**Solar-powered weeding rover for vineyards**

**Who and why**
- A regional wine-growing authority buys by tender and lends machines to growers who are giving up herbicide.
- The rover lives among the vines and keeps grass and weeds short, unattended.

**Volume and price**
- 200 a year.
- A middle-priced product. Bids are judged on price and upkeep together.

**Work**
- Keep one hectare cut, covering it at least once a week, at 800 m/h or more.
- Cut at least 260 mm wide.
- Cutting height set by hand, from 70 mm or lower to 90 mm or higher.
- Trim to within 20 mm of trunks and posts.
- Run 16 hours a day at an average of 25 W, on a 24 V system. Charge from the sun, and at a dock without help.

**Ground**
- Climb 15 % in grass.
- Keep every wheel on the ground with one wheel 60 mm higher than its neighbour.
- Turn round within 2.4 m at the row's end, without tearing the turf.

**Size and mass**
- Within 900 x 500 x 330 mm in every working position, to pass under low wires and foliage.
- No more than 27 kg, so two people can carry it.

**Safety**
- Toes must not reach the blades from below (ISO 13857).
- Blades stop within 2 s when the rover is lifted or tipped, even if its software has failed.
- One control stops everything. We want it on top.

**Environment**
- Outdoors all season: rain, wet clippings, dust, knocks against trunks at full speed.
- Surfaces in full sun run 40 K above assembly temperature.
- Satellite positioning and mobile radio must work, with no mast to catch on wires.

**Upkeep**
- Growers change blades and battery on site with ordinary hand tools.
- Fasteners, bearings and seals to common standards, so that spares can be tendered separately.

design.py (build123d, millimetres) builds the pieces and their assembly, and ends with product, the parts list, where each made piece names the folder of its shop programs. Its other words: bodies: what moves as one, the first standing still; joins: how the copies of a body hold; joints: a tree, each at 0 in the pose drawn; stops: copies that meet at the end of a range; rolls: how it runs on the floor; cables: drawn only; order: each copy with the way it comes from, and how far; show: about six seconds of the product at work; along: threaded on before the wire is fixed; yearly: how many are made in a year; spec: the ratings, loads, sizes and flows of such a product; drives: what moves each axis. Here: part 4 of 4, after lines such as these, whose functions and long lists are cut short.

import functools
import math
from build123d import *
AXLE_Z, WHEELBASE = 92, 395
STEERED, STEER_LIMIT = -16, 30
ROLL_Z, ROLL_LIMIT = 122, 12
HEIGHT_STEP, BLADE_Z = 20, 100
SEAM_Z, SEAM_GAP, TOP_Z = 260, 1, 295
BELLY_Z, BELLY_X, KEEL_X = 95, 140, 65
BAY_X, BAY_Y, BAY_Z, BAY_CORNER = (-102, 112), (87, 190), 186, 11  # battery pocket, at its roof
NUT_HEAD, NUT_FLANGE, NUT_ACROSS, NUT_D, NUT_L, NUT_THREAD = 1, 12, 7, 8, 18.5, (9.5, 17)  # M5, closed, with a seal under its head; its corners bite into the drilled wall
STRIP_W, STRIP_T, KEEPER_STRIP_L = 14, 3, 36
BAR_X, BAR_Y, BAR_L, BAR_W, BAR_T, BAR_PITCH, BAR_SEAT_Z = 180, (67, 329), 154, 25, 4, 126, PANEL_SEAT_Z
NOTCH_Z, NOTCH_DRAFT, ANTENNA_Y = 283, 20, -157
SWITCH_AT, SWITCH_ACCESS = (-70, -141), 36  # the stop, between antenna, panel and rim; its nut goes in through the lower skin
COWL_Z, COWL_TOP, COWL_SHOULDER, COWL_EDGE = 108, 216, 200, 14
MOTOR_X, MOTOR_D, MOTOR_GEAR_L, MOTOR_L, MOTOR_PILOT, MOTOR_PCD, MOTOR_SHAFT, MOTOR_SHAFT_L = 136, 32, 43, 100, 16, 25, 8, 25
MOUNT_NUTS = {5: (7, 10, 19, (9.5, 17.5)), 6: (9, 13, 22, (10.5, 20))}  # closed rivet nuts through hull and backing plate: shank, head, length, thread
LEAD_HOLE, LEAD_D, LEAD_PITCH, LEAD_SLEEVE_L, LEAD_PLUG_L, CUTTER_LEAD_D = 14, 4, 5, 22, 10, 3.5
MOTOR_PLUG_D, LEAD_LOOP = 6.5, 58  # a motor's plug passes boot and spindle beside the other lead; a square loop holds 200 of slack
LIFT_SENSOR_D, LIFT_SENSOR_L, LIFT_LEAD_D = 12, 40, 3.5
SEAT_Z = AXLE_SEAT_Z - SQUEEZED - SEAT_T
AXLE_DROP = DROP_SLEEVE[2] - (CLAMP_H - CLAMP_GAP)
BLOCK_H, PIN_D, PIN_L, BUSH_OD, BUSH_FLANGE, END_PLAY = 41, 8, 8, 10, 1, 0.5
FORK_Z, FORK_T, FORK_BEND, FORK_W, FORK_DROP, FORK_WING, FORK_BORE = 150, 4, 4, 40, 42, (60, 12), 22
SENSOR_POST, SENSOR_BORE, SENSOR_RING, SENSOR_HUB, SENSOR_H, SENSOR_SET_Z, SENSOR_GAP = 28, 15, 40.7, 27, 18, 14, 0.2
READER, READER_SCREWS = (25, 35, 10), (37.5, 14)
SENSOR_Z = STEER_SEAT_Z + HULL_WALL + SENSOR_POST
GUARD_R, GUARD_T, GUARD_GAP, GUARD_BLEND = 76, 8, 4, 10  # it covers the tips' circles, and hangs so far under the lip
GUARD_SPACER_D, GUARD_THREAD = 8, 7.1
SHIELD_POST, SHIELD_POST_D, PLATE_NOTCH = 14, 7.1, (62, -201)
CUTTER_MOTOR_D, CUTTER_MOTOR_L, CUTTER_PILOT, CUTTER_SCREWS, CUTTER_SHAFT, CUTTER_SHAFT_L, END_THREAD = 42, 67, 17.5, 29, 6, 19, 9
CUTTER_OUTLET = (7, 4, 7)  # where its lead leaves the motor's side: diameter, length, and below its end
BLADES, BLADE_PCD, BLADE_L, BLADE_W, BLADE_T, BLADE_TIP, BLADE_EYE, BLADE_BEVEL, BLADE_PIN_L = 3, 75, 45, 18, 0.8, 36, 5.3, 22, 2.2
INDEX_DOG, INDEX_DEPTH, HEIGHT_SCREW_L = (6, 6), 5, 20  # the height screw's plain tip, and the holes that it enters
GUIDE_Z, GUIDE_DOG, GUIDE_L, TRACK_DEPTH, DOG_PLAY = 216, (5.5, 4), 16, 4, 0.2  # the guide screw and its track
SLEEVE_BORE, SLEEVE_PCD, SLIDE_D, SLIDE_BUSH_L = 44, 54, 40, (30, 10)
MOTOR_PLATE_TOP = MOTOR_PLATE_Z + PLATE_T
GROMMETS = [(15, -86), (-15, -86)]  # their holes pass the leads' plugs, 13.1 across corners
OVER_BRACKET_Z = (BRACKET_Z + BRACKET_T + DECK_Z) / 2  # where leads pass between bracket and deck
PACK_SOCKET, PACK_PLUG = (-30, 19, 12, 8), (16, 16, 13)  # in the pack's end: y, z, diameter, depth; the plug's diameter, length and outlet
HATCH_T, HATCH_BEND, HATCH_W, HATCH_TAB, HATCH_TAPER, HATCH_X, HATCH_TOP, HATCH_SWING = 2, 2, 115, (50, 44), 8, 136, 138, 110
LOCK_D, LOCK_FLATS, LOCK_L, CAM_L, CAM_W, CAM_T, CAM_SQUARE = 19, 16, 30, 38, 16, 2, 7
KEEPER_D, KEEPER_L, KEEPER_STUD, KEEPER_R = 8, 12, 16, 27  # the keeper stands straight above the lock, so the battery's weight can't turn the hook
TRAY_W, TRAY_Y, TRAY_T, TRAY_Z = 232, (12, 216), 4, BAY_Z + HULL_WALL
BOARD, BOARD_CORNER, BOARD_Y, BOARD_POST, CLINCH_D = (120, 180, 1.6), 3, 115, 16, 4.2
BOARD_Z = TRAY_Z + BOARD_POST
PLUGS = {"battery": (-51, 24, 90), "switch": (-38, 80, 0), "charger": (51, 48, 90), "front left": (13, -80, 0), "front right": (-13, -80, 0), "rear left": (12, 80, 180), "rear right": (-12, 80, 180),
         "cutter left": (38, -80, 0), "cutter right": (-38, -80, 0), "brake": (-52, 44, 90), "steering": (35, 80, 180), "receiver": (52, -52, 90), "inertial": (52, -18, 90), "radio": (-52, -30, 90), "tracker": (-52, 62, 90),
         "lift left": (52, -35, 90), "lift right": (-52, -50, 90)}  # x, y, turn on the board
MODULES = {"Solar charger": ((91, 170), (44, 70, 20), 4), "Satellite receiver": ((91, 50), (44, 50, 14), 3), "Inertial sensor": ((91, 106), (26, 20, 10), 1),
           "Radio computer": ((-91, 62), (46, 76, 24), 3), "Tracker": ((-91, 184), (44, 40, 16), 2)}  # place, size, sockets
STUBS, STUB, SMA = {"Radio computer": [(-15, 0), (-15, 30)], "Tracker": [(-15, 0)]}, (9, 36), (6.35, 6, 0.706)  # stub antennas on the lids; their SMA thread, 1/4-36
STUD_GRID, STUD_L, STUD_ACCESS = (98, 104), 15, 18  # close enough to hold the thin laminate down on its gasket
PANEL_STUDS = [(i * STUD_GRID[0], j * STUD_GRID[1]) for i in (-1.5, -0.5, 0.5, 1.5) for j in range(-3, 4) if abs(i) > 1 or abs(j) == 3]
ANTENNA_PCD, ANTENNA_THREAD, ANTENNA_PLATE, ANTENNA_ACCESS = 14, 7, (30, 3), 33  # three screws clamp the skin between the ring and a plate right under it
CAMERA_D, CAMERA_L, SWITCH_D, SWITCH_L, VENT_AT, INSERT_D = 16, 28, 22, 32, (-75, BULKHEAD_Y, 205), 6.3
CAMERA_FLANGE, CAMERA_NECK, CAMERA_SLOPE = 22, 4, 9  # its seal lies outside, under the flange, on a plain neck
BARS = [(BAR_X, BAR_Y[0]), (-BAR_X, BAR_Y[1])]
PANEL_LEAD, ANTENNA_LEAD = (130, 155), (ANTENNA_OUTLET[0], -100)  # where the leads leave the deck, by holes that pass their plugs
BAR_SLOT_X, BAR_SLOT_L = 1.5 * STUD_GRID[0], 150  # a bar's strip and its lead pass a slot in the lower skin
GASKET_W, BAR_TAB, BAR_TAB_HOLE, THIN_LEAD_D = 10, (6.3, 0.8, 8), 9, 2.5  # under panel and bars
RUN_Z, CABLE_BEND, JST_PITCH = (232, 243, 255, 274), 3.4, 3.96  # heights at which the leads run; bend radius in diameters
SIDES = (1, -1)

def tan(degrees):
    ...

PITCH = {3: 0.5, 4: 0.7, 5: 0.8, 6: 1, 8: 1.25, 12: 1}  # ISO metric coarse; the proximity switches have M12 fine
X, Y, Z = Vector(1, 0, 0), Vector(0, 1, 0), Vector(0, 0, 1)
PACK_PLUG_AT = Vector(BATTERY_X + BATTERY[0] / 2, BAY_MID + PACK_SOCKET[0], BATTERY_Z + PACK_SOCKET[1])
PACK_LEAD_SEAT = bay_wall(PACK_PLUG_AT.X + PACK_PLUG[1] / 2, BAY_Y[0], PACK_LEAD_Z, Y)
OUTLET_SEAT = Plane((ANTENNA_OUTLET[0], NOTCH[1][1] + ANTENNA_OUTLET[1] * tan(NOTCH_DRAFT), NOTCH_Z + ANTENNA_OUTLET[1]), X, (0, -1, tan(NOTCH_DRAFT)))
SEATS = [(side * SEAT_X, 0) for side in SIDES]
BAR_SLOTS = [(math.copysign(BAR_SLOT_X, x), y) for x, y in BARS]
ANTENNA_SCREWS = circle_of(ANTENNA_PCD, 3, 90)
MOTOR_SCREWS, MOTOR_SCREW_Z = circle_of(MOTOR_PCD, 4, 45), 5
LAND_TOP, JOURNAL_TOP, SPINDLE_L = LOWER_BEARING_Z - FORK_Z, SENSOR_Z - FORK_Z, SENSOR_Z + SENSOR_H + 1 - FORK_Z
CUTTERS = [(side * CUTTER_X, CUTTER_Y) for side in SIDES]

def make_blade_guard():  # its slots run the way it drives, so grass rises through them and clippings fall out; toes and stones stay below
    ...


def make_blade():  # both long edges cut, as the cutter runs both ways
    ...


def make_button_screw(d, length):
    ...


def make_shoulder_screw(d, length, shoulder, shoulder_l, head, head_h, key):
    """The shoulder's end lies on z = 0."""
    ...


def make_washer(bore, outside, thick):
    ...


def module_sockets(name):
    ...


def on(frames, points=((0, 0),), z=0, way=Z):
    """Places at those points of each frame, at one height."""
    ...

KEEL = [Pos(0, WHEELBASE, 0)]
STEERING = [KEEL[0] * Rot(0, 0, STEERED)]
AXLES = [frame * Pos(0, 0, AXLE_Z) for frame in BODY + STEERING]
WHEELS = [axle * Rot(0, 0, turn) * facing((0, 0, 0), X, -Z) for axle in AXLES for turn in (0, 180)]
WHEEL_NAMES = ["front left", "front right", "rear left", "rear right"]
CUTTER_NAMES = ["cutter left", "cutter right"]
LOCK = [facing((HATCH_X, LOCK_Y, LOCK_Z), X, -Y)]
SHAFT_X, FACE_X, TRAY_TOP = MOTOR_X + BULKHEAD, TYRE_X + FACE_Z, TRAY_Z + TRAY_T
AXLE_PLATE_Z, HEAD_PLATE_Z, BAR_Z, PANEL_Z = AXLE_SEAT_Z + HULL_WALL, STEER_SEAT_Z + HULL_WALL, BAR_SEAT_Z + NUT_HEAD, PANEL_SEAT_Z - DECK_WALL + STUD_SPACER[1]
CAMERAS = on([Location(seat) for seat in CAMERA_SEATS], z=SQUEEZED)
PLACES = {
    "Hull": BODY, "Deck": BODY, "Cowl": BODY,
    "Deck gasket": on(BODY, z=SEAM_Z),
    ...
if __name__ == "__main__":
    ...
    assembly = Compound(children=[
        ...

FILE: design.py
        *[at * piece for piece in [make_blade()] for at in PLACES["Blade"]],  # Blade
        *[at * piece for piece in [make_washer(5.3, 10, 1)] for at in PLACES["Blade washer"]],  # Blade washer
        *[at * piece for piece in [make_shoulder_screw(4, 4, 5, BLADE_PIN_L, 9, 3, 2.5)] for at in PLACES["Blade screw"]],  # Blade screw
        *[at * piece for piece in [make_blade_guard()] for at in PLACES["Blade guard"]],  # Blade guard
        *[at * piece for piece in [make_washer(4.3, GUARD_SPACER_D, GUARD_GAP)] for at in PLACES["Guard spacer"]],  # Guard spacer
        *[at * piece for piece in [make_button_screw(4, 18)] for at in PLACES["Guard screw"]],  # Guard screw
    ])


# ================================================================ the product
def copies(*names):
    """Every copy of those pieces; a name with a number stands for itself."""
    return [copy for name in names for copy in ([f"{name}-{k + 1}" for k in range(len(PLACES[name]))] if name in PLACES else [name])]


def share(k, of, *names):
    """The copies of those pieces that belong to the k-th of so many like units."""
    return [copy for name in names for n in [len(PLACES[name]) // of] for copy in copies(name)[k * n:(k + 1) * n]]


def point(frame, at=(0, 0, 0)):
    return [round(v, 3) for v in (frame * Pos(at)).position]


def heading(frame, way=Z):
    return [round(v, 5) + 0 for v in (frame * Pos(way)).position - frame.position]


def put(names, way=Z, travel=40):
    """Steps that bring each copy in from that side of its own; those that come the same way go in together."""
    steps = {}
    for copy in copies(*([names] if isinstance(names, str) else names)):
        name, number = copy.rsplit("-", 1)
        steps.setdefault(tuple(heading(PLACES[name][int(number) - 1], way)), []).append(copy)
    return [{"put": found, "from": list(side), "travel": travel} for side, found in steps.items()]


def group(name, first, steps, side, travel, sideways=None):
    """A unit that is built aside on its first copies, and then put in; its last move may be a sideways one."""
    way = {"path": [list(sideways), list(side * travel)]} if sideways else {"from": list(side), "travel": travel}
    return [{"group": name, "steps": [{"put": copies(*first)}, *steps]}, {"put": ["@" + name], **way}]


def slid(name, aside, side):
    """Two opposite copies, which come in from that side and are then slid into place; the first one lies aside by that much."""
    return [{"put": [copy], "path": [list(aside * way), list(side * 40)]} for copy, way in zip(copies(name), SIDES)]


def made(folder, material, finish):
    return {"folder": folder, "material": material, "finish": finish}


def bought(name, material, finish, grams, *threads, **more):
    return {"bought": name, "material": material, "finish": finish, "grams": grams, **({"threads": list(threads)} if threads else {}), **more}


def female(d, start, end, pitch=None):
    return {"male": False, "d": d, "pitch": pitch or PITCH[d], "from": list(start), "to": list(end)}


def male(d, length, pitch=None):
    return {**female(d, (0, 0, 0), (0, 0, -length), pitch), "male": True}


def sma_jacks(name):
    lid = MODULES[name][1][2]
    return [{**female(SMA[0], (x, y, lid + SMA[1]), (x, y, lid), SMA[2]), "male": True} for x, y in STUBS[name]]


def panel_nut(d, pitch, across, high, grams):
    return bought(f"thin panel nut M{d}x{pitch}, hexagon {across}, {high} thick, brass", "brass", "nickel", grams, female(d, (0, 0, 0), (0, 0, high), pitch))


YELLOW, BLACK, STAINLESS, ALLOY, SHEET = "#f2c80f plastic", "black plastic", "stainless steel", "aluminium 6061-T6", "aluminium 5052-H32"
GEAR_MOTOR = "planetary gear motor 32 mm, 24 V, 169:1, 26 rpm, 2.5 N m, 0.6 A, Hall encoder"
CUTTER_MOTOR = "brushed DC motor 42 mm, 24 V, 30 W, 3500 rpm, sealed ball bearings, shaft end tapped M3, with its lead"
PANEL = "solar laminate 18 V 30 W, 658 x 328, 36 cells, ETFE front, 18 M4 studs"
SWITCH = "sealed push switch 22 mm, latching, two poles, 36 V 15 A, IP67, with a sealing ring under its flange"
ENCODER = "absolute magnetic ring encoder with its reader, 41 across, bore 15, SSI over RS-422, 5 V"
HINGE = "weld-on butt hinge 70 x 40 x 1.5, stainless, one leaf drilled"
CAM_LOCK = "keyed quarter-turn cam lock 19 x 30 with a 7 mm square"
BEARING = "sealed ball bearing 6804-2RS, 20 x 32 x 7"
RIVET_NUT = bought("closed-end stainless hexagon rivet nut M5 as set, flat head 12 with a seal under it, grip 5.5 to 8", STAINLESS, STAINLESS, 3.8, female(5, *[(0, 0, -depth) for depth in NUT_THREAD]))
BONDED_WASHER = bought("bonded washer 5.3 x 14 x 2, stainless with an EPDM face", STAINLESS, STAINLESS, 1.3)
# Screws without a locking nut go in with thread locker, which also seals their threads; the deck's go in with anti-seize paste, at 2 N m. Neither is listed
STAINLESS_FASTENERS = {
    "ISO4762 M3x12": ["Antenna screw"], "ISO4762 M3x10": ["Gear motor screw"], "ISO4762 M3x16": ["Reader screw"], "ISO4762 M5x12": ["Fork screw"], "ISO4762 M5x25": ["Steering screw", "Deck screw"],
    "ISO7380 M6x30": ["Column screw"], "ISO4762 M6x40": ["Block screw"], "ISO4762 M6x60": ["Axle bolt"],
    "ISO7380 M3x8": ["Board screw", "Module screw", "End screw"], "ISO7380 M4x8": ["Cutter motor screw", "Cam screw"], "ISO7380 M4x10": ["Disc screw"], "ISO7380 M4x18": ["Guard screw"], "ISO7380 M4x16": ["Hub screw"],
    "ISO7380 M5x12": ["Tube screw", "Shield screw", "Centre screw", "Post screw", "Cowl screw"], "ISO7380 M5x16": ["Face screw", "Sleeve screw"], "ISO7380 M5x18": ["Tray screw", "Hinge screw"],
    "ISO7380 M5x25": ["Bracket screw"], "ISO7380 M6x10": ["Buffer screw"], "ISO10642 M5x20": ["Bar screw"], "ISO4026 M4x6": ["Ring set screw"], "ISO4026 M6x8": ["Shaft set screw"], "ISO4026 M4x16": ["Hub set screw"],
    "ISO7040 M5": ["Tray nut", "Face nut", "Bracket nut"], "ISO10511 M4": ["Panel nut"], "ISO7089 M4": ["Cam washer"], "ISO7089 M5": ["Blade washer", "Deck washer"], "ISO2338 4x8": ["Axle pin"]}

PIECES = {
    "Hull": made("hull", "HDPE", YELLOW),  # hull and deck are of a UV-stabilised moulding powder
    "Deck": made("deck", "HDPE", YELLOW),
    "Deck gasket": made("deck_gasket", "foam", "black foam"),  # all foam is closed-cell EPDM
    "Panel gasket": made("panel_gasket", "foam", "black foam"),
    "Bar gasket": made("bar_gasket", "foam", "black foam"),

    "Charging bar": made("charging_bar", "stainless steel 304", STAINLESS),
    **{piece: made(piece.lower().replace(" ", "_"), SHEET, "aluminium") for piece in ("Side strip", "End strip", "Hinge strip", "Keeper strip", "Bar strip")},
    "Antenna plate": made("antenna_plate", SHEET, "aluminium"),
    "Hatch": made("hatch", "stainless steel 304", STAINLESS),
    "Battery pad": made("battery_pad", "foam", "black foam"),
    "Tray": made("tray", SHEET, "aluminium"),
    "Main board": made("main_board", "FR4", "green plastic"),
    "Axle tube": made("axle_tube", ALLOY, "aluminium"),
    "Axle clamp": made("axle_clamp", ALLOY, "aluminium"),
    "Axle saddle": made("axle_saddle", ALLOY, "aluminium"),
    "Axle seat": made("axle_seat", SHEET, "aluminium"),
    "Clamp gasket": made("clamp_gasket", "rubber EPDM", "black rubber"),
    "Axle plate": made("axle_plate", SHEET, "aluminium"),
    "Bearing housing": made("bearing_housing", ALLOY, "aluminium"),
    "Wheel shaft": made("wheel_shaft", "stainless steel 303", STAINLESS),
    "Hub": made("hub", ALLOY, "aluminium"),
    "Tyre": made("tyre", "rubber NR", "black rubber"),
    "Right tyre": made("right_tyre", "rubber NR", "black rubber"),
    "Rim": made("rim", "PA6-GF30", BLACK),
    "Face disc": made("face_disc", SHEET, "aluminium"),
    "Hub cap": made("hub_cap", "stainless steel 304", STAINLESS),
    "Steering housing": made("steering_housing", ALLOY, "aluminium"),
    "Steering gasket": made("steering_gasket", "rubber EPDM", "black rubber"),
    "Steering plate": made("steering_plate", SHEET, "aluminium"),
    "Bearing spacer": made("bearing_spacer", ALLOY, "aluminium"),
    "Spindle": made("spindle", "stainless steel 303", STAINLESS),
    "Fork": made("fork", "stainless steel 304", STAINLESS),
    "Pivot block": made("pivot_block", ALLOY, "aluminium"),
    "Column": made("column", ALLOY, "black anodised"),
    "Column gasket": made("column_gasket", "foam", "black foam"),
    "Nose bracket": made("nose_bracket", SHEET, "aluminium"),
    "Motor plate": made("motor_plate", SHEET, "aluminium"),
    "Shield": made("shield", SHEET, "aluminium"),
    "Sleeve": made("sleeve", ALLOY, "black anodised"),
    "Cowl post": made("cowl_post", ALLOY, "aluminium"),
    "Cowl": made("cowl", "ASA", BLACK),
    "Cutter hub": made("cutter_hub", ALLOY, "aluminium"),
    "Cutter disc": made("cutter_disc", ALLOY, "aluminium"),
    "Blade": made("blade", "stainless steel 420", STAINLESS),
    "Blade guard": made("blade_guard", ALLOY, "black anodised"),
    **{piece: {"bought": name, "material": STAINLESS, "finish": STAINLESS} for name, pieces in STAINLESS_FASTENERS.items() for piece in pieces},
    "Board standoff": {"bought": f"STANDOFF M3x{BOARD_POST}"}, "Sensor standoff": {"bought": f"STANDOFF M3x{SENSOR_POST}"}, "Shield standoff": {"bought": f"STANDOFF M5x{SHIELD_POST}"},
    "Inner ring": bought(BEARING, "bearing steel 100Cr6", "steel", 6), "Outer ring": bought(BEARING, "bearing steel 100Cr6", "steel", 12),
    "Housing O-ring": {"bought": "ORING 37x1.5"}, "Antenna O-ring": {"bought": "ORING 22x2"},
    "Hull rivet nut": RIVET_NUT, "Deck rivet nut": RIVET_NUT, "Tray washer": BONDED_WASHER, "Bracket washer": BONDED_WASHER,
    **{piece: bought(f"closed-end stainless rivet nut M{d} as set, flat head {MOUNT_NUTS[d][1]} x 1.2, grip 7 to 9.5", STAINLESS, STAINLESS, grams, female(d, *[(0, 0, -depth) for depth in MOUNT_NUTS[d][3]]))
       for piece, d, grams in (("Steering nut", 5, 3.3), ("Axle nut", 6, 6.8))},
    "Deck spacer": bought("round spacer 5.3 x 7 x 6, stainless", STAINLESS, STAINLESS, 0.8),
    "Well cap": bought("ribbed blanking cap for a 15 mm hole, flange 17, yellow TPE", "TPE", YELLOW, 0.7),
    "Drain valve": bought("push-in duckbill drain valve for an 8 mm hole, EPDM", "rubber EPDM", "black rubber", 0.4),
    "Drop sleeve": bought("round spacer 6.4 x 10 x 30, stainless", STAINLESS, STAINLESS, 11),
    "Drop washer": bought("large washer ISO 7093, 6.4 x 18 x 1.6, stainless", STAINLESS, STAINLESS, 2.8),
    "Lift sensor": bought("inductive proximity switch M12 x 1 x 40, flush, 3 mm on all metals, PNP normally open, 10 to 30 V, IP68, with its lead", "brass", "nickel", 22, male(LIFT_SENSOR_D, LIFT_SENSOR_L - 4)),
    "Lift sensor nut": panel_nut(LIFT_SENSOR_D, 1, 17, 4, 4.6),
    "Axle boot": bought("rubber bellows grommet between two 14 mm holes, bore 11, EPDM", "rubber EPDM", "black rubber", 2.5),
    "Key ring": bought("open rubber grommet for a 20 mm hole, bore 15, 3 mm panel", "rubber EPDM", "black rubber", 1.6),
    "Support ring": bought("bearing support ring 28 x 31.8 x 1, hardened", "spring steel", "steel", 1.4),
    "Tube washer": bought("bonded seal M5, 5.7 x 10 x 1, stainless ring with a nitrile lip", STAINLESS, STAINLESS, 0.3),
    "Panel stop": bought("round spacer 4.3 x 6 x 7, stainless", STAINLESS, STAINLESS, 0.8),
    "Panel washer": bought("penny washer 4.3 x 16 x 1, stainless", STAINLESS, STAINLESS, 1.5),
    "End washer": bought("large washer ISO 7093, 3.2 x 9 x 0.8, stainless", STAINLESS, STAINLESS, 0.35),
    "Height screw": bought("socket head screw M8 x 20 with a dog point 6 x 6 and a nylon locking patch, stainless", STAINLESS, STAINLESS, 12, male(8, HEIGHT_SCREW_L - INDEX_DOG[1])),
    "Guide screw": bought("dog-point set screw ISO 4028 M8 x 16, stainless, with thread locker", STAINLESS, STAINLESS, 5, male(8, GUIDE_L - GUIDE_DOG[1])),
    **{piece: bought(f"plain bush 40 x 44 x {length}, self-lubricating plastic", "acetal (POM)", "grey plastic", round(0.38 * length, 1)) for piece, length in zip(("Lower bush", "Upper bush"), SLIDE_BUSH_L)},
    "Column spacer": bought("round spacer 6.4 x 10 x 8, stainless", STAINLESS, STAINLESS, 2.9),
    "Guard spacer": bought("round spacer 4.3 x 8 x 4, stainless", STAINLESS, STAINLESS, 1.1),
    "Stop pin": bought("hardened dowel pin 8 m6 x 16, stainless", "stainless steel 420", STAINLESS, 6.2),
    "Bar tab": bought("weld-on blade terminal 6.3 x 0.8, stainless", STAINLESS, STAINLESS, 0.4),
    "Side insert": bought("closed, knurled threaded insert M4 x 9 for plastics, brass", "brass", "brass", 1.5, female(4, (0, 0, 0), (0, 0, -8))),
    "Solar panel": bought(PANEL, "fibreglass and ETFE", "white plastic", 820, *[{**female(4, (x, y, 0), (x, y, -STUD_L)), "male": True} for x, y in PANEL_STUDS]),
    "Solar cells": bought(PANEL, "silicon", "#1c2238 plastic", 110), "Solar ribbons": bought(PANEL, "tinned copper", "tin", 6),
    "Antenna": bought("active GNSS patch antenna 46 x 46, 3.3 V, IP67, its lead with an MMCX plug", "ASA", BLACK, 50, *[female(3, (x, y, 0), (x, y, ANTENNA_THREAD)) for x, y in ANTENNA_SCREWS]),
    "Camera": bought("sealed colour camera M16 x 1, USB, 5 V 1 W, IP67", "aluminium", BLACK, 22, {**male(CAMERA_D, CAMERA_L, 1), "from": [0, 0, -CAMERA_NECK]}), "Camera nut": panel_nut(CAMERA_D, 1, 19, 2.5, 2.4),
    "Camera washer": bought("rubber sealing washer 16 x 22 x 1.5, EPDM", "rubber EPDM", "black rubber", 0.3),
    "Main switch": bought(SWITCH, STAINLESS, STAINLESS, 30, male(SWITCH_D, 18, 1)), "Switch button": bought(SWITCH, STAINLESS, STAINLESS, 5), "Switch nut": panel_nut(SWITCH_D, 1, 25, 3, 4),
    "Vent": bought("membrane vent plug M12 x 1.5, IP67", "PA6", BLACK, 3, male(12, 11, 1.5)), "Vent nut": panel_nut(12, 1.5, 15, 2.8, 2),
    "Grommet": bought("slit rubber grommet for a 14 mm hole, one 3.5 mm lead, 4.5 mm panel", "rubber EPDM", "black rubber", 1.5),
    "Lead sleeve": bought("slit rubber cable insert for a 14 mm hole, two 4 mm leads, 22 long", "rubber EPDM", "black rubber", 4),
    "Spindle plug": bought("slit rubber cable insert for an 11 mm hole, two 4 mm leads, 10 long", "rubber EPDM", "black rubber", 1.3),
    "Battery sleeve": bought("slit rubber cable insert for a 14 mm hole, two 4 mm leads, 10 long", "rubber EPDM", "black rubber", 2.1),
    "Panel sleeve": bought("slit rubber cable insert for a 14 mm hole, two 2.5 mm leads, 6 long", "rubber EPDM", "black rubber", 1.6),
    "Antenna sleeve": bought("slit rubber cable insert for a 5 mm hole, one 2.5 mm lead", "rubber EPDM", "black rubber", 0.2),
    "Battery": bought("sealed lithium-ion battery 6S5P of 21700 cells, 21.6 V 25 Ah 540 Wh, IP67, with protection board, thermistor and keyed two-pole socket", "ABS", BLACK, 2650),
    "Battery plug": bought("sealed, keyed right-angle plug, 2 poles, 20 A, moulded on its lead", "rubber EPDM", "black rubber", 9),
    "Fixed leaf": bought(HINGE, STAINLESS, STAINLESS, 30), "Moving leaf": bought(HINGE, STAINLESS, STAINLESS, 19),
    "Lock barrel": bought(CAM_LOCK, "zinc die-cast", "chrome", 28.9, male(LOCK_D, LOCK_L, 1)), "Lock plug": bought(CAM_LOCK, "zinc die-cast", "chrome", 24, female(4, (0, 0, -LOCK_L - 0.2 - CAM_T), (0, 0, 8.8 - LOCK_L - CAM_T))),
    "Lock nut": panel_nut(LOCK_D, 1, 22, 3, 3.3), "Lock cam": bought("hook lock cam 38 x 2 with a 7 mm square", STAINLESS, STAINLESS, 10),
    "Lock keeper": bought("round stop post 8 x 12 with an M5 x 16 stud and a hexagon socket, stainless", STAINLESS, STAINLESS, 8, male(5, KEEPER_STUD)),
    "Solar charger": bought("MPPT boost charger module, panel and dock inputs with blocking diodes, 24 V 3 A out", "aluminium", "black anodised aluminium", 110),
    "Satellite receiver": bought("four-constellation RTK receiver module with an antenna splitter, 5 V 0.7 W", "aluminium", "aluminium", 45),
    "Inertial sensor": bought("nine-axis inertial sensor module, 5 V 0.1 W", "aluminium", "red anodised aluminium", 12),
    "Radio computer": bought("camera computer module with cellular, WLAN and short-range radios, 5 V 4 W", "aluminium", "black anodised aluminium", 120, *sma_jacks("Radio computer")),
    "Tracker": bought("GNSS and cellular tracker module with its own protected cell, 5 V 0.5 W", "ABS", "grey plastic", 50, *sma_jacks("Tracker")),
    "Stub antenna": bought("wide-band stub antenna for cellular and WLAN, SMA, 9 x 36", "ABS", BLACK, 5, female(SMA[0], (0, 0, 0), (0, 0, SMA[1]), SMA[2])),
    "Gear motor": bought(GEAR_MOTOR, "steel", "steel", 310, *[female(3, (x, y, 0), (x, y, -7)) for x, y in MOTOR_SCREWS]), "Gear motor shaft": bought(GEAR_MOTOR, "steel C45", "steel", 12),
    "Cutter motor": bought(CUTTER_MOTOR, "steel", "zinc steel", 350, *[female(4, (0, end * CUTTER_SCREWS / 2, 0), (0, end * CUTTER_SCREWS / 2, -6)) for end in SIDES]),
    "Cutter motor shaft": bought(CUTTER_MOTOR, STAINLESS, STAINLESS, 6, female(3, (0, 0, CUTTER_SHAFT_L), (0, 0, CUTTER_SHAFT_L - END_THREAD))),
    "Bore circlip": bought("bore circlip DIN 472 32 x 1.2, groove 33.7 x 1.3", "spring steel", "blackened steel", 2.3, flexible=True),
    "Shaft circlip": bought("shaft circlip DIN 471 20 x 1.2, groove 19 x 1.3", "spring steel", "blackened steel", 1.3, flexible=True),
    "Wheel seal": bought("rotary shaft seal 20 x 32 x 7, type A, nbr", "rubber NBR", "black rubber", 5),
    "Steering seal": bought("rotary shaft seal 22 x 32 x 7, type A, nbr", "rubber NBR", "black rubber", 4.5),
    "Hub key": bought("parallel key DIN6885 A 4 x 4 x 10, steel C45", "steel C45", "steel", 1.1),
    "Buffer": bought("polyurethane stop buffer 20 x 20 M6, 95 Shore A, one tapped hole", "TPU", "black rubber", 12, female(6, (0, 0, 0), (0, 0, -8))),
    "Pivot bush": bought("flanged plain bush 8 x 10 x 5.5, flange 15, plastic", "acetal (POM)", "grey plastic", 0.4),
    "Pivot screw": bought("shoulder screw 8 x 8, M6, stainless", STAINLESS, STAINLESS, 10, male(6, 11)),
    "Blade screw": bought("mower blade shoulder screw 5 x 2.2, M4, stainless, with thread locker", STAINLESS, STAINLESS, 2, male(4, 4)),
    "Sensor reader": bought(ENCODER, "zinc die casting", "zinc", 32),
    "Sensor ring": bought(ENCODER, "mild steel S235", "blackened steel", 112.5, *[female(4, way * SENSOR_HUB / 2 + Z * SENSOR_SET_Z, way * SENSOR_BORE / 2 + Z * SENSOR_SET_Z) for way in (X, Y)]),
}


def rings(name, k):
    """Those rings of the k-th pair of bearings; the fifth pair carries the spindle."""
    return share(k, 5, name)


TYRES = [copy for axle in zip(copies("Tyre"), copies("Right tyre")) for copy in axle]


def wheel_body(k):
    return [*rings("Inner ring", k), TYRES[k], *share(k, 4, "Gear motor shaft", "Wheel shaft", "Shaft set screw", "Hub key", "Hub", "Rim", "Face disc", "Hub cap", "Face screw", "Face nut", "Hub screw", "Centre screw")]


def drive_body(k):
    return [*rings("Outer ring", k), *share(k, 5, "Support ring", "Bore circlip"), *share(k, 4, "Gear motor", "Bearing housing", "Gear motor screw", "Housing O-ring", "Tube washer", "Tube screw", "Wheel seal")]


PACK_PADS = copies("Battery pad")[2:]
CLAMPED = [share(k, 3, "Axle clamp", "Block screw") for k in range(3)]
BODIES = {
    "frame": ["Hull-1"],
    "fork": rings("Inner ring", 4) + copies("Spindle", "Stop pin", "Spindle plug", "Bearing spacer", "Shaft circlip", "Sensor ring", "Ring set screw", "Fork", "Fork screw", "Buffer", "Buffer screw", "Pivot bush"),
    "front axle": copies("Axle tube-1", "Axle saddle", "Axle pin") + CLAMPED[0] + CLAMPED[1] + drive_body(0) + drive_body(1),
    "rear axle": copies("Axle tube-2", "Lead sleeve", "Pivot block", "Pivot screw") + CLAMPED[2] + drive_body(2) + drive_body(3),
    **{name + " wheel": wheel_body(k) for k, name in enumerate(WHEEL_NAMES)},
    "cutting block": copies("Motor plate", "Shield", "Shield standoff", "Shield screw", "Sleeve", "Sleeve screw", "Lower bush", "Upper bush", "Guide screw",
                            "Cowl post", "Post screw", "Cowl", "Cowl screw", "Key ring", "Cutter motor", "Cutter motor screw", "Blade guard", "Guard spacer", "Guard screw"),
    "height screw": ["Height screw-1"],
    **{name: share(k, 2, "Cutter motor shaft", "Cutter hub", "Hub set screw", "End washer", "End screw", "Cutter disc", "Disc screw", "Blade washer", "Blade screw") for k, name in enumerate(CUTTER_NAMES)},
    **{f"blade {k + 1}": [copy] for k, copy in enumerate(copies("Blade"))},
    "hatch": copies("Hatch", "Moving leaf", "Lock barrel", "Lock nut", "Battery pad-1", "Battery pad-2"),
    "lock": copies("Lock plug", "Lock cam", "Cam washer", "Cam screw"),
    "battery": ["Battery-1", "Battery plug-1", *PACK_PADS],
    "button": ["Switch button-1"],
}

STRIP_OF_NUT = [*["End strip-1"] * 2, *copies("Side strip") * 3, *["End strip-2"] * 2, *["Hinge strip-1"] * 2, "Keeper strip-1", *["Bar strip-1"] * 2, *["Bar strip-2"] * 2]
JOINS = [
    *[[copy, strip, "crimp"] for copy, strip in zip(copies("Hull rivet nut", "Deck rivet nut"), STRIP_OF_NUT)], *[[copy, "Deck-1", "crimp"] for copy in copies("Deck rivet nut")],
    *[[copy, "Hull-1", "crimp"] for copy in copies("Hull rivet nut", "Axle nut", "Steering nut")],
    *[[copy, "Axle plate-1", "crimp"] for copy in copies("Axle nut")], *[[copy, "Steering plate-1", "crimp"] for copy in copies("Steering nut")],
    *[[f"Axle pin-{k + 1}", f"Axle saddle-{k + 1}", "press"] for k in range(2)], *[[copy, "Deck-1", "press"] for copy in copies("Panel sleeve", "Antenna sleeve", "Well cap")],
    *[[copy, "Shield-1", "press"] for copy in copies("Shield standoff")], *[[copy, "Sleeve-1", "press"] for copy in copies("Lower bush", "Upper bush")], ["Battery plug-1", "Battery-1", "press"],
    *[[copy, "Hull-1", "press"] for copy in copies("Side insert", "Axle boot", "Battery sleeve", "Grommet", "Drain valve")], ["Lead sleeve-1", "Pivot block-1", "press"], ["Spindle plug-1", "Spindle-1", "press"],
    *[[copy, "Hatch-1" if k < 2 else "Battery-1", "glue"] for k, copy in enumerate(copies("Battery pad"))], ["Moving leaf-1", "Hatch-1", "weld"],
    *[[f"Bar tab-{k + 1}", f"Charging bar-{k + 1}", "weld"] for k in range(2)],
    *[[copy, "Tray-1", "press"] for copy in copies("Board standoff")], *[[copy, "Steering plate-1", "press"] for copy in copies("Sensor standoff")],
    *[[copy, f"Wheel shaft-{k + 1}", "press"] for k in range(4) for copy in rings("Inner ring", k)],
    *[[f"Wheel seal-{k + 1}", f"Bearing housing-{k + 1}", "press"] for k in range(4)],
    *[[tyre, f"Rim-{k + 1}", "press"] for k, tyre in enumerate(TYRES)],
    *[[copy, "Steering housing-1", "press"] for copy in (*rings("Outer ring", 4), "Steering seal-1")],
    ["Stop pin-1", "Spindle-1", "press"], *[[copy, "Fork-1", "press"] for copy in copies("Pivot bush")],
    ["Solar cells-1", "Solar panel-1", "glue"], ["Solar ribbons-1", "Solar cells-1", "glue"],  # laminated
    *[[copy, "Axle tube-1", "clamp"] for copy in copies("Axle saddle", "Axle clamp-1", "Axle clamp-2")], ["Axle clamp-3", "Axle tube-2", "clamp"], ["Pivot block-1", "Axle tube-2", "clamp"],
]


def joint(name, kind, parent, child, frame, way=Z, **more):
    return {"name": name, "type": kind, "on": parent, "moves": child, "at": point(frame), "axis": heading(frame, way), **more}


EASED, OPENED = {"height screw": 5 * 360}, {"lock": 90, "hatch": HATCH_SWING}
JOINTS = [
    joint("steering", "hinge", "frame", "fork", PLACES["Spindle"][0], range=[-STEER_LIMIT - STEERED, STEER_LIMIT - STEERED], holds_by="load"),  # the rear wheels' speeds set it
    joint("axle tilt", "hinge", "fork", "rear axle", on(STEERING, z=ROLL_Z)[0], Y, range=[-ROLL_LIMIT, ROLL_LIMIT], holds_by="load"),
    joint("axle drop", "slide", "frame", "front axle", AXLES[0], -Z, range=[0, round(AXLE_DROP, 1)], holds_by="load"),
    *[joint(name + " wheel", "hinge", "front axle" if k < 2 else "rear axle", name + " wheel", PLACES["Rim"][k], SIDES[k % 2] * Z) for k, name in enumerate(WHEEL_NAMES)],
    joint("cutting height", "slide", "frame", "cutting block", PLACES["Column"][0], range=[-2 * HEIGHT_STEP, 0], after=EASED, holds_by=["Height screw-1", "Column-1"]),  # at its three holes only
    joint("height screw", "screw", "cutting block", "height screw", PLACES["Height screw"][0], pitch=PITCH[8], range=[0, 15 * 360], comes_out=True),
    *[joint(name, "hinge", "cutting block", name, PLACES["Cutter hub"][k]) for k, name in enumerate(CUTTER_NAMES)],
    *[joint(f"blade {k + 1}", "hinge", CUTTER_NAMES[k // BLADES], f"blade {k + 1}", at) for k, at in enumerate(PLACES["Blade"])],
    joint("hatch", "hinge", "frame", "hatch", PLACES["Fixed leaf"][0], Y, range=[0, HATCH_SWING], after={"lock": 90}, holds_by=["Lock cam-1", "Lock keeper-1"]),  # opened with the robot on its side
    joint("lock", "hinge", "hatch", "lock", LOCK[0], range=[0, 90]),
    joint("battery", "slide", "frame", "battery", PLACES["Battery"][0], -Z, range=[0, BAY_Z - BELLY_Z + 15], after=OPENED, comes_out=True, holds_by=["Battery pad-5", "Hull-1"]),
    joint("main switch", "slide", "frame", "button", PLACES["Main switch"][0], -Z, range=[0, 3]),
]


def cable(d, *corners, finish="black rubber", beside=(0, 0, 0)):
    """A lead along straight runs between corners, which are rounded. A body's name among them holds for the corners after it."""
    body, path = "frame", []
    for corner in corners:
        if isinstance(corner, str):
            body = corner
        else:
            path.append((body, Vector(corner) + Vector(beside)))
    ways = [(b - a).normalized() for (_, a), (_, b) in zip(path, path[1:])]
    through = [(*path[0], ways[0])]
    for (body, at), before, after in zip(path[1:], ways, ways[1:]):
        reach = CABLE_BEND * d * tan(before.get_angle(after) / 2)
        through += [(body, at - before * reach, before), (body, at + after * reach, after)] if reach > 0.1 else [(body, at, after)]
    through.append((*path[-1], ways[-1]))
    return {"d": d, "finish": finish, "through": [[body, [round(v, 2) for v in at], [round(v, 4) for v in way]] for body, at, way in through]}


def pair(d, across, *corners):
    """A red and a black core side by side."""
    return [cable(d, *corners, finish=colour + " rubber", beside=across * side * JST_PITCH / 2) for side, colour in zip(SIDES, ("red", "black"))]


def plug(name, z):
    """The last two corners of a lead that drops from that height into a plug of the main board."""
    x, y, _ = PLUGS[name]
    return (x, BOARD_Y + y, z), (x, BOARD_Y + y, BOARD_Z + BOARD[2])


def socket(name, k, z):
    """The same for the k-th socket of a module."""
    (x, y), size, _ = MODULES[name]
    return (x, y + module_sockets(name)[k], z), (x, y + module_sockets(name)[k], TRAY_TOP + size[2])


def wheel_lead(k):
    """It goes in from above, motor end first. With the slit inserts out, its loop lets the plug be drawn 65 out of the tube's mouth, where the drive is plugged on."""
    axle, side = AXLES[k // 2], SIDES[k % 2]
    up = lambda z: point(axle, (side * LEAD_PITCH / 2, 0, z - AXLE_Z))
    motor, (x, y, _), high = point(WHEELS[k], (0, 0, MOTOR_X - MOTOR_L + 3)), up(0), RUN_Z[1]
    if k < 2:
        low, wide, ahead = AXLE_PLATE_Z + 30, x + side * LEAD_LOOP, -3 * LEAD_D
        return cable(LEAD_D, "front axle", motor, up(AXLE_Z), up(AXLE_PLATE_Z + 15), "frame", up(low + LEAD_LOOP), (wide, ahead / 2, low + LEAD_LOOP), (wide, ahead, low), (x + side * LEAD_D, ahead, low), (x + side * LEAD_D, ahead, high), *plug(WHEEL_NAMES[k], high))
    near, far, ahead = side * 12, side * (12 + LEAD_LOOP), y - 100
    loop = [(near, ahead, high), (far, ahead, high), (far, ahead + LEAD_LOOP, high + 3), (near, ahead + LEAD_LOOP, high + 7), (near, ahead - 30, high + 7)]
    return cable(LEAD_D, "rear axle", motor, up(AXLE_Z), up(AXLE_Z + BLOCK_H + 2), "fork", up(FORK_Z + SPINDLE_L - LEAD_PLUG_L - 20), up(FORK_Z + SPINDLE_L + 2), "frame", up(high), *loop, *plug(WHEEL_NAMES[k], high))


def battery_lead(side):  # it has 100 of slack beside the pack, which is left out
    seat, lane = Location(PACK_LEAD_SEAT), side * LEAD_PITCH / 2
    (x, y, z), (end_x, end_y, _) = point(seat, (-lane, 0, -42)), plug("battery", 0)[0]
    flank_x, plug_y = -TRAY_W / 2 - 8 - lane, PACK_PLUG_AT.Y
    return cable(LEAD_D, "battery", (x, plug_y, PACK_PLUG_AT.Z + PACK_PLUG[2]), "frame", point(seat, (-lane, 0, plug_y - PACK_LEAD_SEAT.origin.Y)), (x, y - lane, z), (-80, y - lane, z), (flank_x, BAY_Y[0] - 14 - lane, BAY_Z - 8),
                 (flank_x, end_y + lane, RUN_Z[0]), (end_x, end_y + lane, RUN_Z[0]), (end_x, end_y + lane, BOARD_Z + BOARD[2]), finish=("red" if side > 0 else "black") + " rubber")


def cutter_lead(k):  # it hangs in a loop behind the motor, which takes up the change of height. Its plug goes up through the nose as the block is fitted
    side, (x, y), (gx, gy), (_, length, below) = SIDES[k], CUTTERS[k], GROMMETS[k], CUTTER_OUTLET
    top, back = MOTOR_PLATE_TOP + CUTTER_MOTOR_L - below, y + CUTTER_MOTOR_D / 2 + length
    return cable(CUTTER_LEAD_D, "cutting block", (x, back, top), (x, back + 22, top), (side * 64, -74, MOTOR_PLATE_TOP + 6), (gx, -74, MOTOR_PLATE_TOP + 6), "frame", (gx, gy, COWL_SHOULDER), (gx, gy, OVER_BRACKET_Z),
                 (gx, -30, OVER_BRACKET_Z), (side * 38, 10, RUN_Z[1]), *plug(CUTTER_NAMES[k], RUN_Z[1]))


def lift_lead(k):
    (x, y), name, high = SEATS[k], ("lift left", "lift right")[k], RUN_Z[0] - 7
    return cable(LIFT_LEAD_D, (x, y, SEAT_Z + LIFT_SENSOR_L), (x, y, high), (SIDES[k] * 63, y, high), (SIDES[k] * 63, BOARD_Y + PLUGS[name][1] - 22, high), *plug(name, high), finish="grey rubber")


def camera_lead(k, *corners):
    seat = CAMERAS[k]
    return cable(3, point(seat, (0, 0, -CAMERA_L)), point(seat, (0, 0, -CAMERA_L - 15)), (SIDES[k] * 146, -25, RUN_Z[1]), *corners)


def bar_lead(k, z, *corners):
    return cable(2.5, (*BARS[k], BAR_Z - BAR_TAB[2]), (*BARS[k], RUN_Z[3]), (*BAR_SLOTS[k], RUN_Z[3]), (*BAR_SLOTS[k], z), *corners, finish=("red", "black")[k] + " rubber")


# Rails
#   BAT     20.6 to 24 V, 15 A: battery and its protection board, plug, two 2.5 mm2 cores, fuse F1, 15 A. The solar charger (panel 18 V 1.7 A, or the dock bars; 3 A out)
#           joins it through fuse F2, 5 A, ahead of the main switch. Its inputs block, so the bare bars are dead off the dock.
#   +24V    after the main switch on the deck, which is the stop: one pole cuts all six bridges, the other the coils of the two brake relays. It feeds the lift sensors through F3, 0.1 A. There is no fan.
#   +5V     3 A, from the buck converter: tracker and 3.3 V regulator.
#   +5V_SW  1.6 A, through a MOSFET: encoders, steering sensor, receiver, inertial sensor, and the radio computer with its cameras. Asleep it is off, and the robot takes 1.1 W.
#   +3V3    0.2 A, from the linear regulator: microcontroller.
# Loads
#   wheel motors, 4    0.6 A rated, limited to 1.1 A: a DRV8870 bridge each; a six-core 4 lead each, with the Hall encoder's supply and two channels to a timer.
#   cutter motors, 2   1.6 A rated, limited to 3.3 A: a DRV8874 bridge (0.8 W at the rated current) and a relay each; a two-core 3.5 lead each.
#   cutter brakes      at rest each relay shorts its motor, which stops the blades within 1 s. They drop with the switch, the battery or the controller's watchdog,
#                      when the robot is tipped (inertial sensor and tilt switch), and when it is lifted. The controller then holds them off until it is told to start again.
#   lift sensors, 2    24 V, 8 mA, on while the front axle carries the hull; a three-core 3.5 lead each. A gate passes the controller's call for relays and cutter bridges
#                      only while both are on, so a lift or a broken lead brakes the blades without the program.
#   tilt switch        a ball switch on the main board, in series with the lift sensors' signals at the gate: it opens past 30 degrees, with a delay of 0.3 s.
#   steering sensor    a six-core 4.5 lead: supply, and clock and data as twisted pairs to a MAX3490 RS-422 transceiver. Each pair has an ESDA6V1L TVS array at the plug.
#   other modules      receiver, inertial sensor, radio computer and tracker: a serial port and a four-core 3 lead each.
#   antennas           the one on the nose feeds the receiver and, through its splitter, the tracker. The radios have stubs, which reach out through the plastic flanks.
# The leads of stop switch, panel, bars and antenna have 250 of slack, so that the deck can be laid aside and unplugged; they are drawn without it
SWITCH_RUN_Z = RUN_Z[1] + 4.5  # over the cameras' leads and under the tracker's
SWITCH_BACK = [(*SWITCH_AT, TOP_Z - SWITCH_L), (*SWITCH_AT, SWITCH_RUN_Z), (SWITCH_AT[0], 0, SWITCH_RUN_Z)]  # past the nose bracket
CABLES = [
    *[battery_lead(side) for side in SIDES],
    *pair(3, X, *SWITCH_BACK, *plug("switch", SWITCH_RUN_Z)),
    cable(3, *[Vector(at) - 6 * X for at in SWITCH_BACK], *plug("brake", SWITCH_RUN_Z), finish="grey rubber"),
    *pair(2.5, Y, *socket("Solar charger", 2, RUN_Z[0])[::-1], *plug("charger", RUN_Z[0])),
    *pair(THIN_LEAD_D, Y, (*PANEL_LEAD, PANEL_Z), (*PANEL_LEAD, RUN_Z[2]), *socket("Solar charger", 1, RUN_Z[0])),
    bar_lead(0, RUN_Z[1], *socket("Solar charger", 0, RUN_Z[1])),
    bar_lead(1, RUN_Z[2], (MODULES["Solar charger"][0][0], 300, RUN_Z[2]), *socket("Solar charger", 3, RUN_Z[2])),
    *[wheel_lead(k) for k in range(4)],
    *[cutter_lead(k) for k in range(2)],
    *[lift_lead(k) for k in range(2)],
    cable(4.5, *[point(KEEL[0], (0, -SENSOR_RING / 2 - SENSOR_GAP - READER[0] - run, SENSOR_Z + READER[2] / 2)) for run in (0, 25)], (PLUGS["steering"][0], 270, RUN_Z[0]), *plug("steering", RUN_Z[0])),
    cable(THIN_LEAD_D, point(Location(OUTLET_SEAT), (0, 0, 7.5)), (*ANTENNA_LEAD, OUTLET_SEAT.origin.Z - (ANTENNA_LEAD[1] - OUTLET_SEAT.origin.Y) * tan(NOTCH_DRAFT)),
          (*ANTENNA_LEAD, OVER_BRACKET_Z), (ANTENNA_LEAD[0], 0, OVER_BRACKET_Z), *socket("Satellite receiver", 0, RUN_Z[2])),
    cable(THIN_LEAD_D, *socket("Satellite receiver", 1, RUN_Z[2] - 4)[::-1], *socket("Tracker", 0, RUN_Z[2] - 4)),
    camera_lead(0, (-66, -25, RUN_Z[1]), (-66, MODULES["Radio computer"][0][1], RUN_Z[1]), *socket("Radio computer", 1, RUN_Z[1])),
    camera_lead(1, *socket("Radio computer", 0, RUN_Z[1])),
    *[cable(3, *socket(name, -1, RUN_Z[0])[::-1], *plug(port, RUN_Z[0]), finish="grey rubber")
      for name, port in (("Satellite receiver", "receiver"), ("Inertial sensor", "inertial"), ("Radio computer", "radio"), ("Tracker", "tracker"))],
]


def drive_steps(k):
    """A gear motor with its housing, plugged onto its lead and pushed into the tube. The shaft slides in by hand, with its bearings pressed on."""
    mine, out = lambda *names: share(k, 4, *names), heading(WHEELS[k])
    inner, outer = rings("Inner ring", k), rings("Outer ring", k)
    shaft = group(WHEEL_NAMES[k] + " shaft", mine("Wheel shaft"), [*put([inner[0], outer[0]], -Z, 20), *put([inner[1], outer[1]], Z, 45)], out, 45)
    return [*group(WHEEL_NAMES[k] + " drive", mine("Bearing housing"),
                   [*put(mine("Gear motor", "Gear motor shaft"), -Z), *put(mine("Gear motor screw"), Z, 55), *shaft, *put(mine("Shaft set screw"), Z, 25),
                    *put(f"Support ring-{k + 1}"), *put(f"Bore circlip-{k + 1}"), *put(mine("Wheel seal")), *put(mine("Housing O-ring"), Z, 45)], out, 145), *put(mine("Tube washer"), Z, 20), *put(mine("Tube screw"), Z, 20)]


def wheel_steps(k):
    mine = lambda *names: share(k, 4, *names)
    wheel = group(WHEEL_NAMES[k] + " wheel", mine("Rim"), [*put(TYRES[k], Z, 60), *put(mine("Face disc")), *put(mine("Face screw")), *put(mine("Face nut"), Z, 55)], heading(WHEELS[k]), 70)
    return [*put(mine("Hub key"), Z, 25), *put(mine("Hub")), *wheel, *put(mine("Hub cap")), *put(mine("Hub screw", "Centre screw"))]


def disc_steps(k):
    mine = lambda *names: share(k, 2, *names)
    return [*group(CUTTER_NAMES[k], mine("Cutter disc"), [*put(mine("Blade washer")), *put(mine("Blade"), -Z), *put(mine("Blade screw"))], -Z, 40), *put(mine("Disc screw"))]


ORDER = [
    {"put": ["Hull-1"]},
    *slid("Side strip", -X * 2 * STRIP_W, Z), *slid("End strip", Y * 2 * STRIP_W, Z), *put("Hinge strip", Z, 170), {"put": ["Keeper strip-1"], "from": [0, 0, 1], "travel": 120},
    *put("Hull rivet nut", Z, 22), *put("Side insert"), *put("Drain valve"),
    *put("Camera washer"), *put("Camera"), *put("Camera nut", Z, 30),
    *put("Battery sleeve", Z, 14),

    # front axle
    *put("Axle plate", Z, 150), *put("Axle nut"), *put("Axle boot", -Z), *put("Clamp gasket", -Z), *put("Axle seat", -Z), *put("Lift sensor", -Z, 50), *put("Lift sensor nut"), *put(copies("Drop washer")[:4]),
    *group("front axle", ["Axle tube-1"], [*[step for k in range(2) for step in group(f"saddle {k + 1}", [f"Axle saddle-{k + 1}"], put(f"Axle pin-{k + 1}", Z, 20), Z, 40)],
                                           *put(["Axle clamp-1", "Axle clamp-2"], Y), *put(copies("Block screw")[:4], Z, 55)], -Z, 60),
    *put("Drop sleeve", Z, 60), *put(copies("Drop washer")[4:]), *put("Axle bolt", Z, 80), *drive_steps(0), *drive_steps(1), *put("Vent", Z, 20), *put("Vent nut", Z, 20),
    # rear joint and axle
    *group("steering plate", ["Steering plate-1"], put("Sensor standoff", -Z), Z, 100), *put("Steering nut", Z, 90), *put("Steering gasket", -Z, 90),
    *group("steering head", ["Steering housing-1"], [
        *put(["Inner ring-10", "Outer ring-10"], -Z, 50), *put("Bearing spacer", -Z), *put(["Inner ring-9", "Outer ring-9"], -Z), *put("Support ring-5"), *put("Bore circlip-5"), *put("Steering seal"),
        *group("spindle", ["Spindle-1"], put("Stop pin"), -Z, 80), *put("Shaft circlip"), *put("Sensor ring"), *put("Ring set screw", Z, 20)], -Z, 140),
    *put("Steering screw", Z, 80),
    *group("fork", ["Fork-1"], [*put("Pivot bush", Z, 15), *put("Buffer", -Z), *put("Buffer screw")], -Z, 70), *put("Fork screw", Z, 55),
    # the rear leads hang through the spindle into the axle, which is built below it and then raised
    *group("rear axle", ["Axle tube-2"], [*put("Pivot block", Y), *put("Axle clamp-3", Y), *put(copies("Block screw")[4:], Z, 55), *drive_steps(2), *drive_steps(3), *put("Lead sleeve")], -Z, 50),
    *put("Pivot screw", Z, 20), *put("Sensor reader", Z, 70), *put("Reader screw", Z, 70), *put("Spindle plug", Z, 70),
    *[step for k in range(4) for step in wheel_steps(k)],
    # cutting block
    *put("Column spacer"), *put("Nose bracket", Z, 130), *put("Bracket washer", Z, 25), *put("Bracket screw", Z, 30), *put("Bracket nut", Z, 20), *put("Column gasket", -Z, 80), *put("Column", -Z, 120), *put("Column screw"),
    *group("cutting block", ["Motor plate-1"], [
        *group("shield", ["Shield-1"], put("Shield standoff", -Z), -Z, 40), *put("Shield screw"),
        *group("sleeve", ["Sleeve-1"], put(["Lower bush", "Upper bush"], -Z), Z, 40), *put("Sleeve screw"), *put("Cowl post"), *put("Post screw"),
        *put(["Cutter motor", "Cutter motor shaft"], -Z, 130), *put("Cutter motor screw"), *put("Cutter hub", -Z), *put("End washer"), *put("End screw"), *put("Hub set screw", Z, 25),
        *put("Cowl", Z, 130), *put("Cowl screw")], -Z, 140),
    *put("Guide screw", Z, 100), *put("Height screw", Z, 100), *put("Key ring"), *put("Grommet"),
    # electronics and deck
    *group("tray", ["Tray-1"], [*put("Board standoff", -Z), *put(list(MODULES)), *put("Module screw"), *put("Stub antenna")], Z, 90), *put("Tray washer", Z, 100), *put("Tray screw", Z, 100), *put("Tray nut", Z, 90),
    *put("Main board", Z, 70), *put("Board screw", Z, 80),
    *group("deck", ["Deck-1"], [*slid("Bar strip", X * (BAR_SLOT_X - BAR_X), -Z), *put("Deck rivet nut"), *put("Bar gasket"),
                                *[step for k in range(2) for step in group(f"bar {k + 1}", share(k, 2, "Charging bar"), put(share(k, 2, "Bar tab"), -Z), Z, 40)],
                                *put("Bar screw"), *put(["Main switch", "Switch button"]), *put("Switch nut"), *put("Antenna sleeve", Z, 20), *put("Antenna O-ring"), *put("Antenna"), *put("Antenna plate", -Z), *put("Antenna screw"), *put("Panel sleeve"), *put("Panel gasket"),
                                *put(["Solar panel", "Solar cells", "Solar ribbons"]), *put("Panel stop", -Z), *put("Panel washer"), *put("Panel nut"), *put("Deck gasket", -Z)], Z, 40),
    *put("Deck spacer", Z, 60), *put("Deck washer", Z, 60), *put("Deck screw", Z, 60), *put("Well cap"),
    # battery, hatch, and last the discs and their guard
    *put("Lock keeper", Z, 20),
    *group("battery", ["Battery-1"], put([*PACK_PADS, "Battery plug"]), -Z, 100),
    *group("hatch", ["Hatch-1"], [*put(["Fixed leaf", "Moving leaf"]), *put(["Lock barrel", "Lock plug"], Z, 50), *put("Lock nut"), *put("Lock cam"), *put("Cam washer"), *put("Cam screw"),
                                 *put(["Battery pad-1", "Battery pad-2"])], -Z, 80, -X * KEEPER_L / 2),
    *put("Hinge screw"),
    *disc_steps(0), *disc_steps(1), *put("Guard spacer", -Z), *put("Blade guard", -Z), *put("Guard screw"),
]

CUTTING = lambda turns: {name: side * 360 * turns for side, name in zip(SIDES, CUTTER_NAMES)}

product = {
    "name": "Solar-powered vineyard mower",
    "yearly": 200,
    "pieces": PIECES,
    "bodies": BODIES,
    "joins": JOINS,
    "joints": JOINTS,
    "stops": [*[{"joint": "steering", "at": side * STEER_LIMIT - STEERED, "between": ["Stop pin-1", "Steering housing-1"]} for side in SIDES],
              *[{"joint": "axle tilt", "at": -side * ROLL_LIMIT, "between": ["Axle tube-2", f"Buffer-{k + 1}"]} for k, side in enumerate(SIDES)],
              *[{"joint": "axle drop", "at": at, "between": ["Axle saddle-1", washer]} for at, washer in ((0, "Drop washer-1"), (round(AXLE_DROP, 1), "Drop washer-5"))],
              *[{"joint": "cutting height", "at": at, "between": ["Guide screw-1", "Column-1"]} for at in (0, -2 * HEIGHT_STEP)]],
    "drives": [*[{"joint": name + " wheel", "by": share(k, 4, "Gear motor", "Gear motor shaft"), "rated": 2.5, "peak": 4.5, "speed": 156} for k, name in enumerate(WHEEL_NAMES)],
               *[{"joint": name, "by": share(k, 2, "Cutter motor", "Cutter motor shaft"), "rated": 0.08, "peak": 0.17, "speed": 21000} for k, name in enumerate(CUTTER_NAMES)]],
    "rolls": {"along": [0, -1, 0], "wheels": [[name + " wheel", tyre] for name, tyre in zip(WHEEL_NAMES, TYRES)]},
    "cables": CABLES,
    "order": ORDER,
    "show": [{"move": {"steering": -STEERED, **EASED}, "seconds": 0.7},
             {"move": {"cutting height": -2 * HEIGHT_STEP}, "seconds": 0.6},
             {"move": {"height screw": 0}, "seconds": 0.4},
             {"move": {"roll": 400, **CUTTING(8)}, "seconds": 2, "steady": True},
             {"move": {"roll": 520, "steering": STEER_LIMIT - STEERED - 4, **CUTTING(12)}, "seconds": 1, "steady": True},
             {"move": {"roll": 700, "steering": 4 - STEER_LIMIT - STEERED, **CUTTING(18)}, "seconds": 1.5, "steady": True}],
    "spec": {"size": [780, 400, 300], "grams": 23000, "volts": 24, "watts": 25, "run_hours": 16},  # the size is with the axle straight and without the shield, which stands 33 ahead of the deck
}
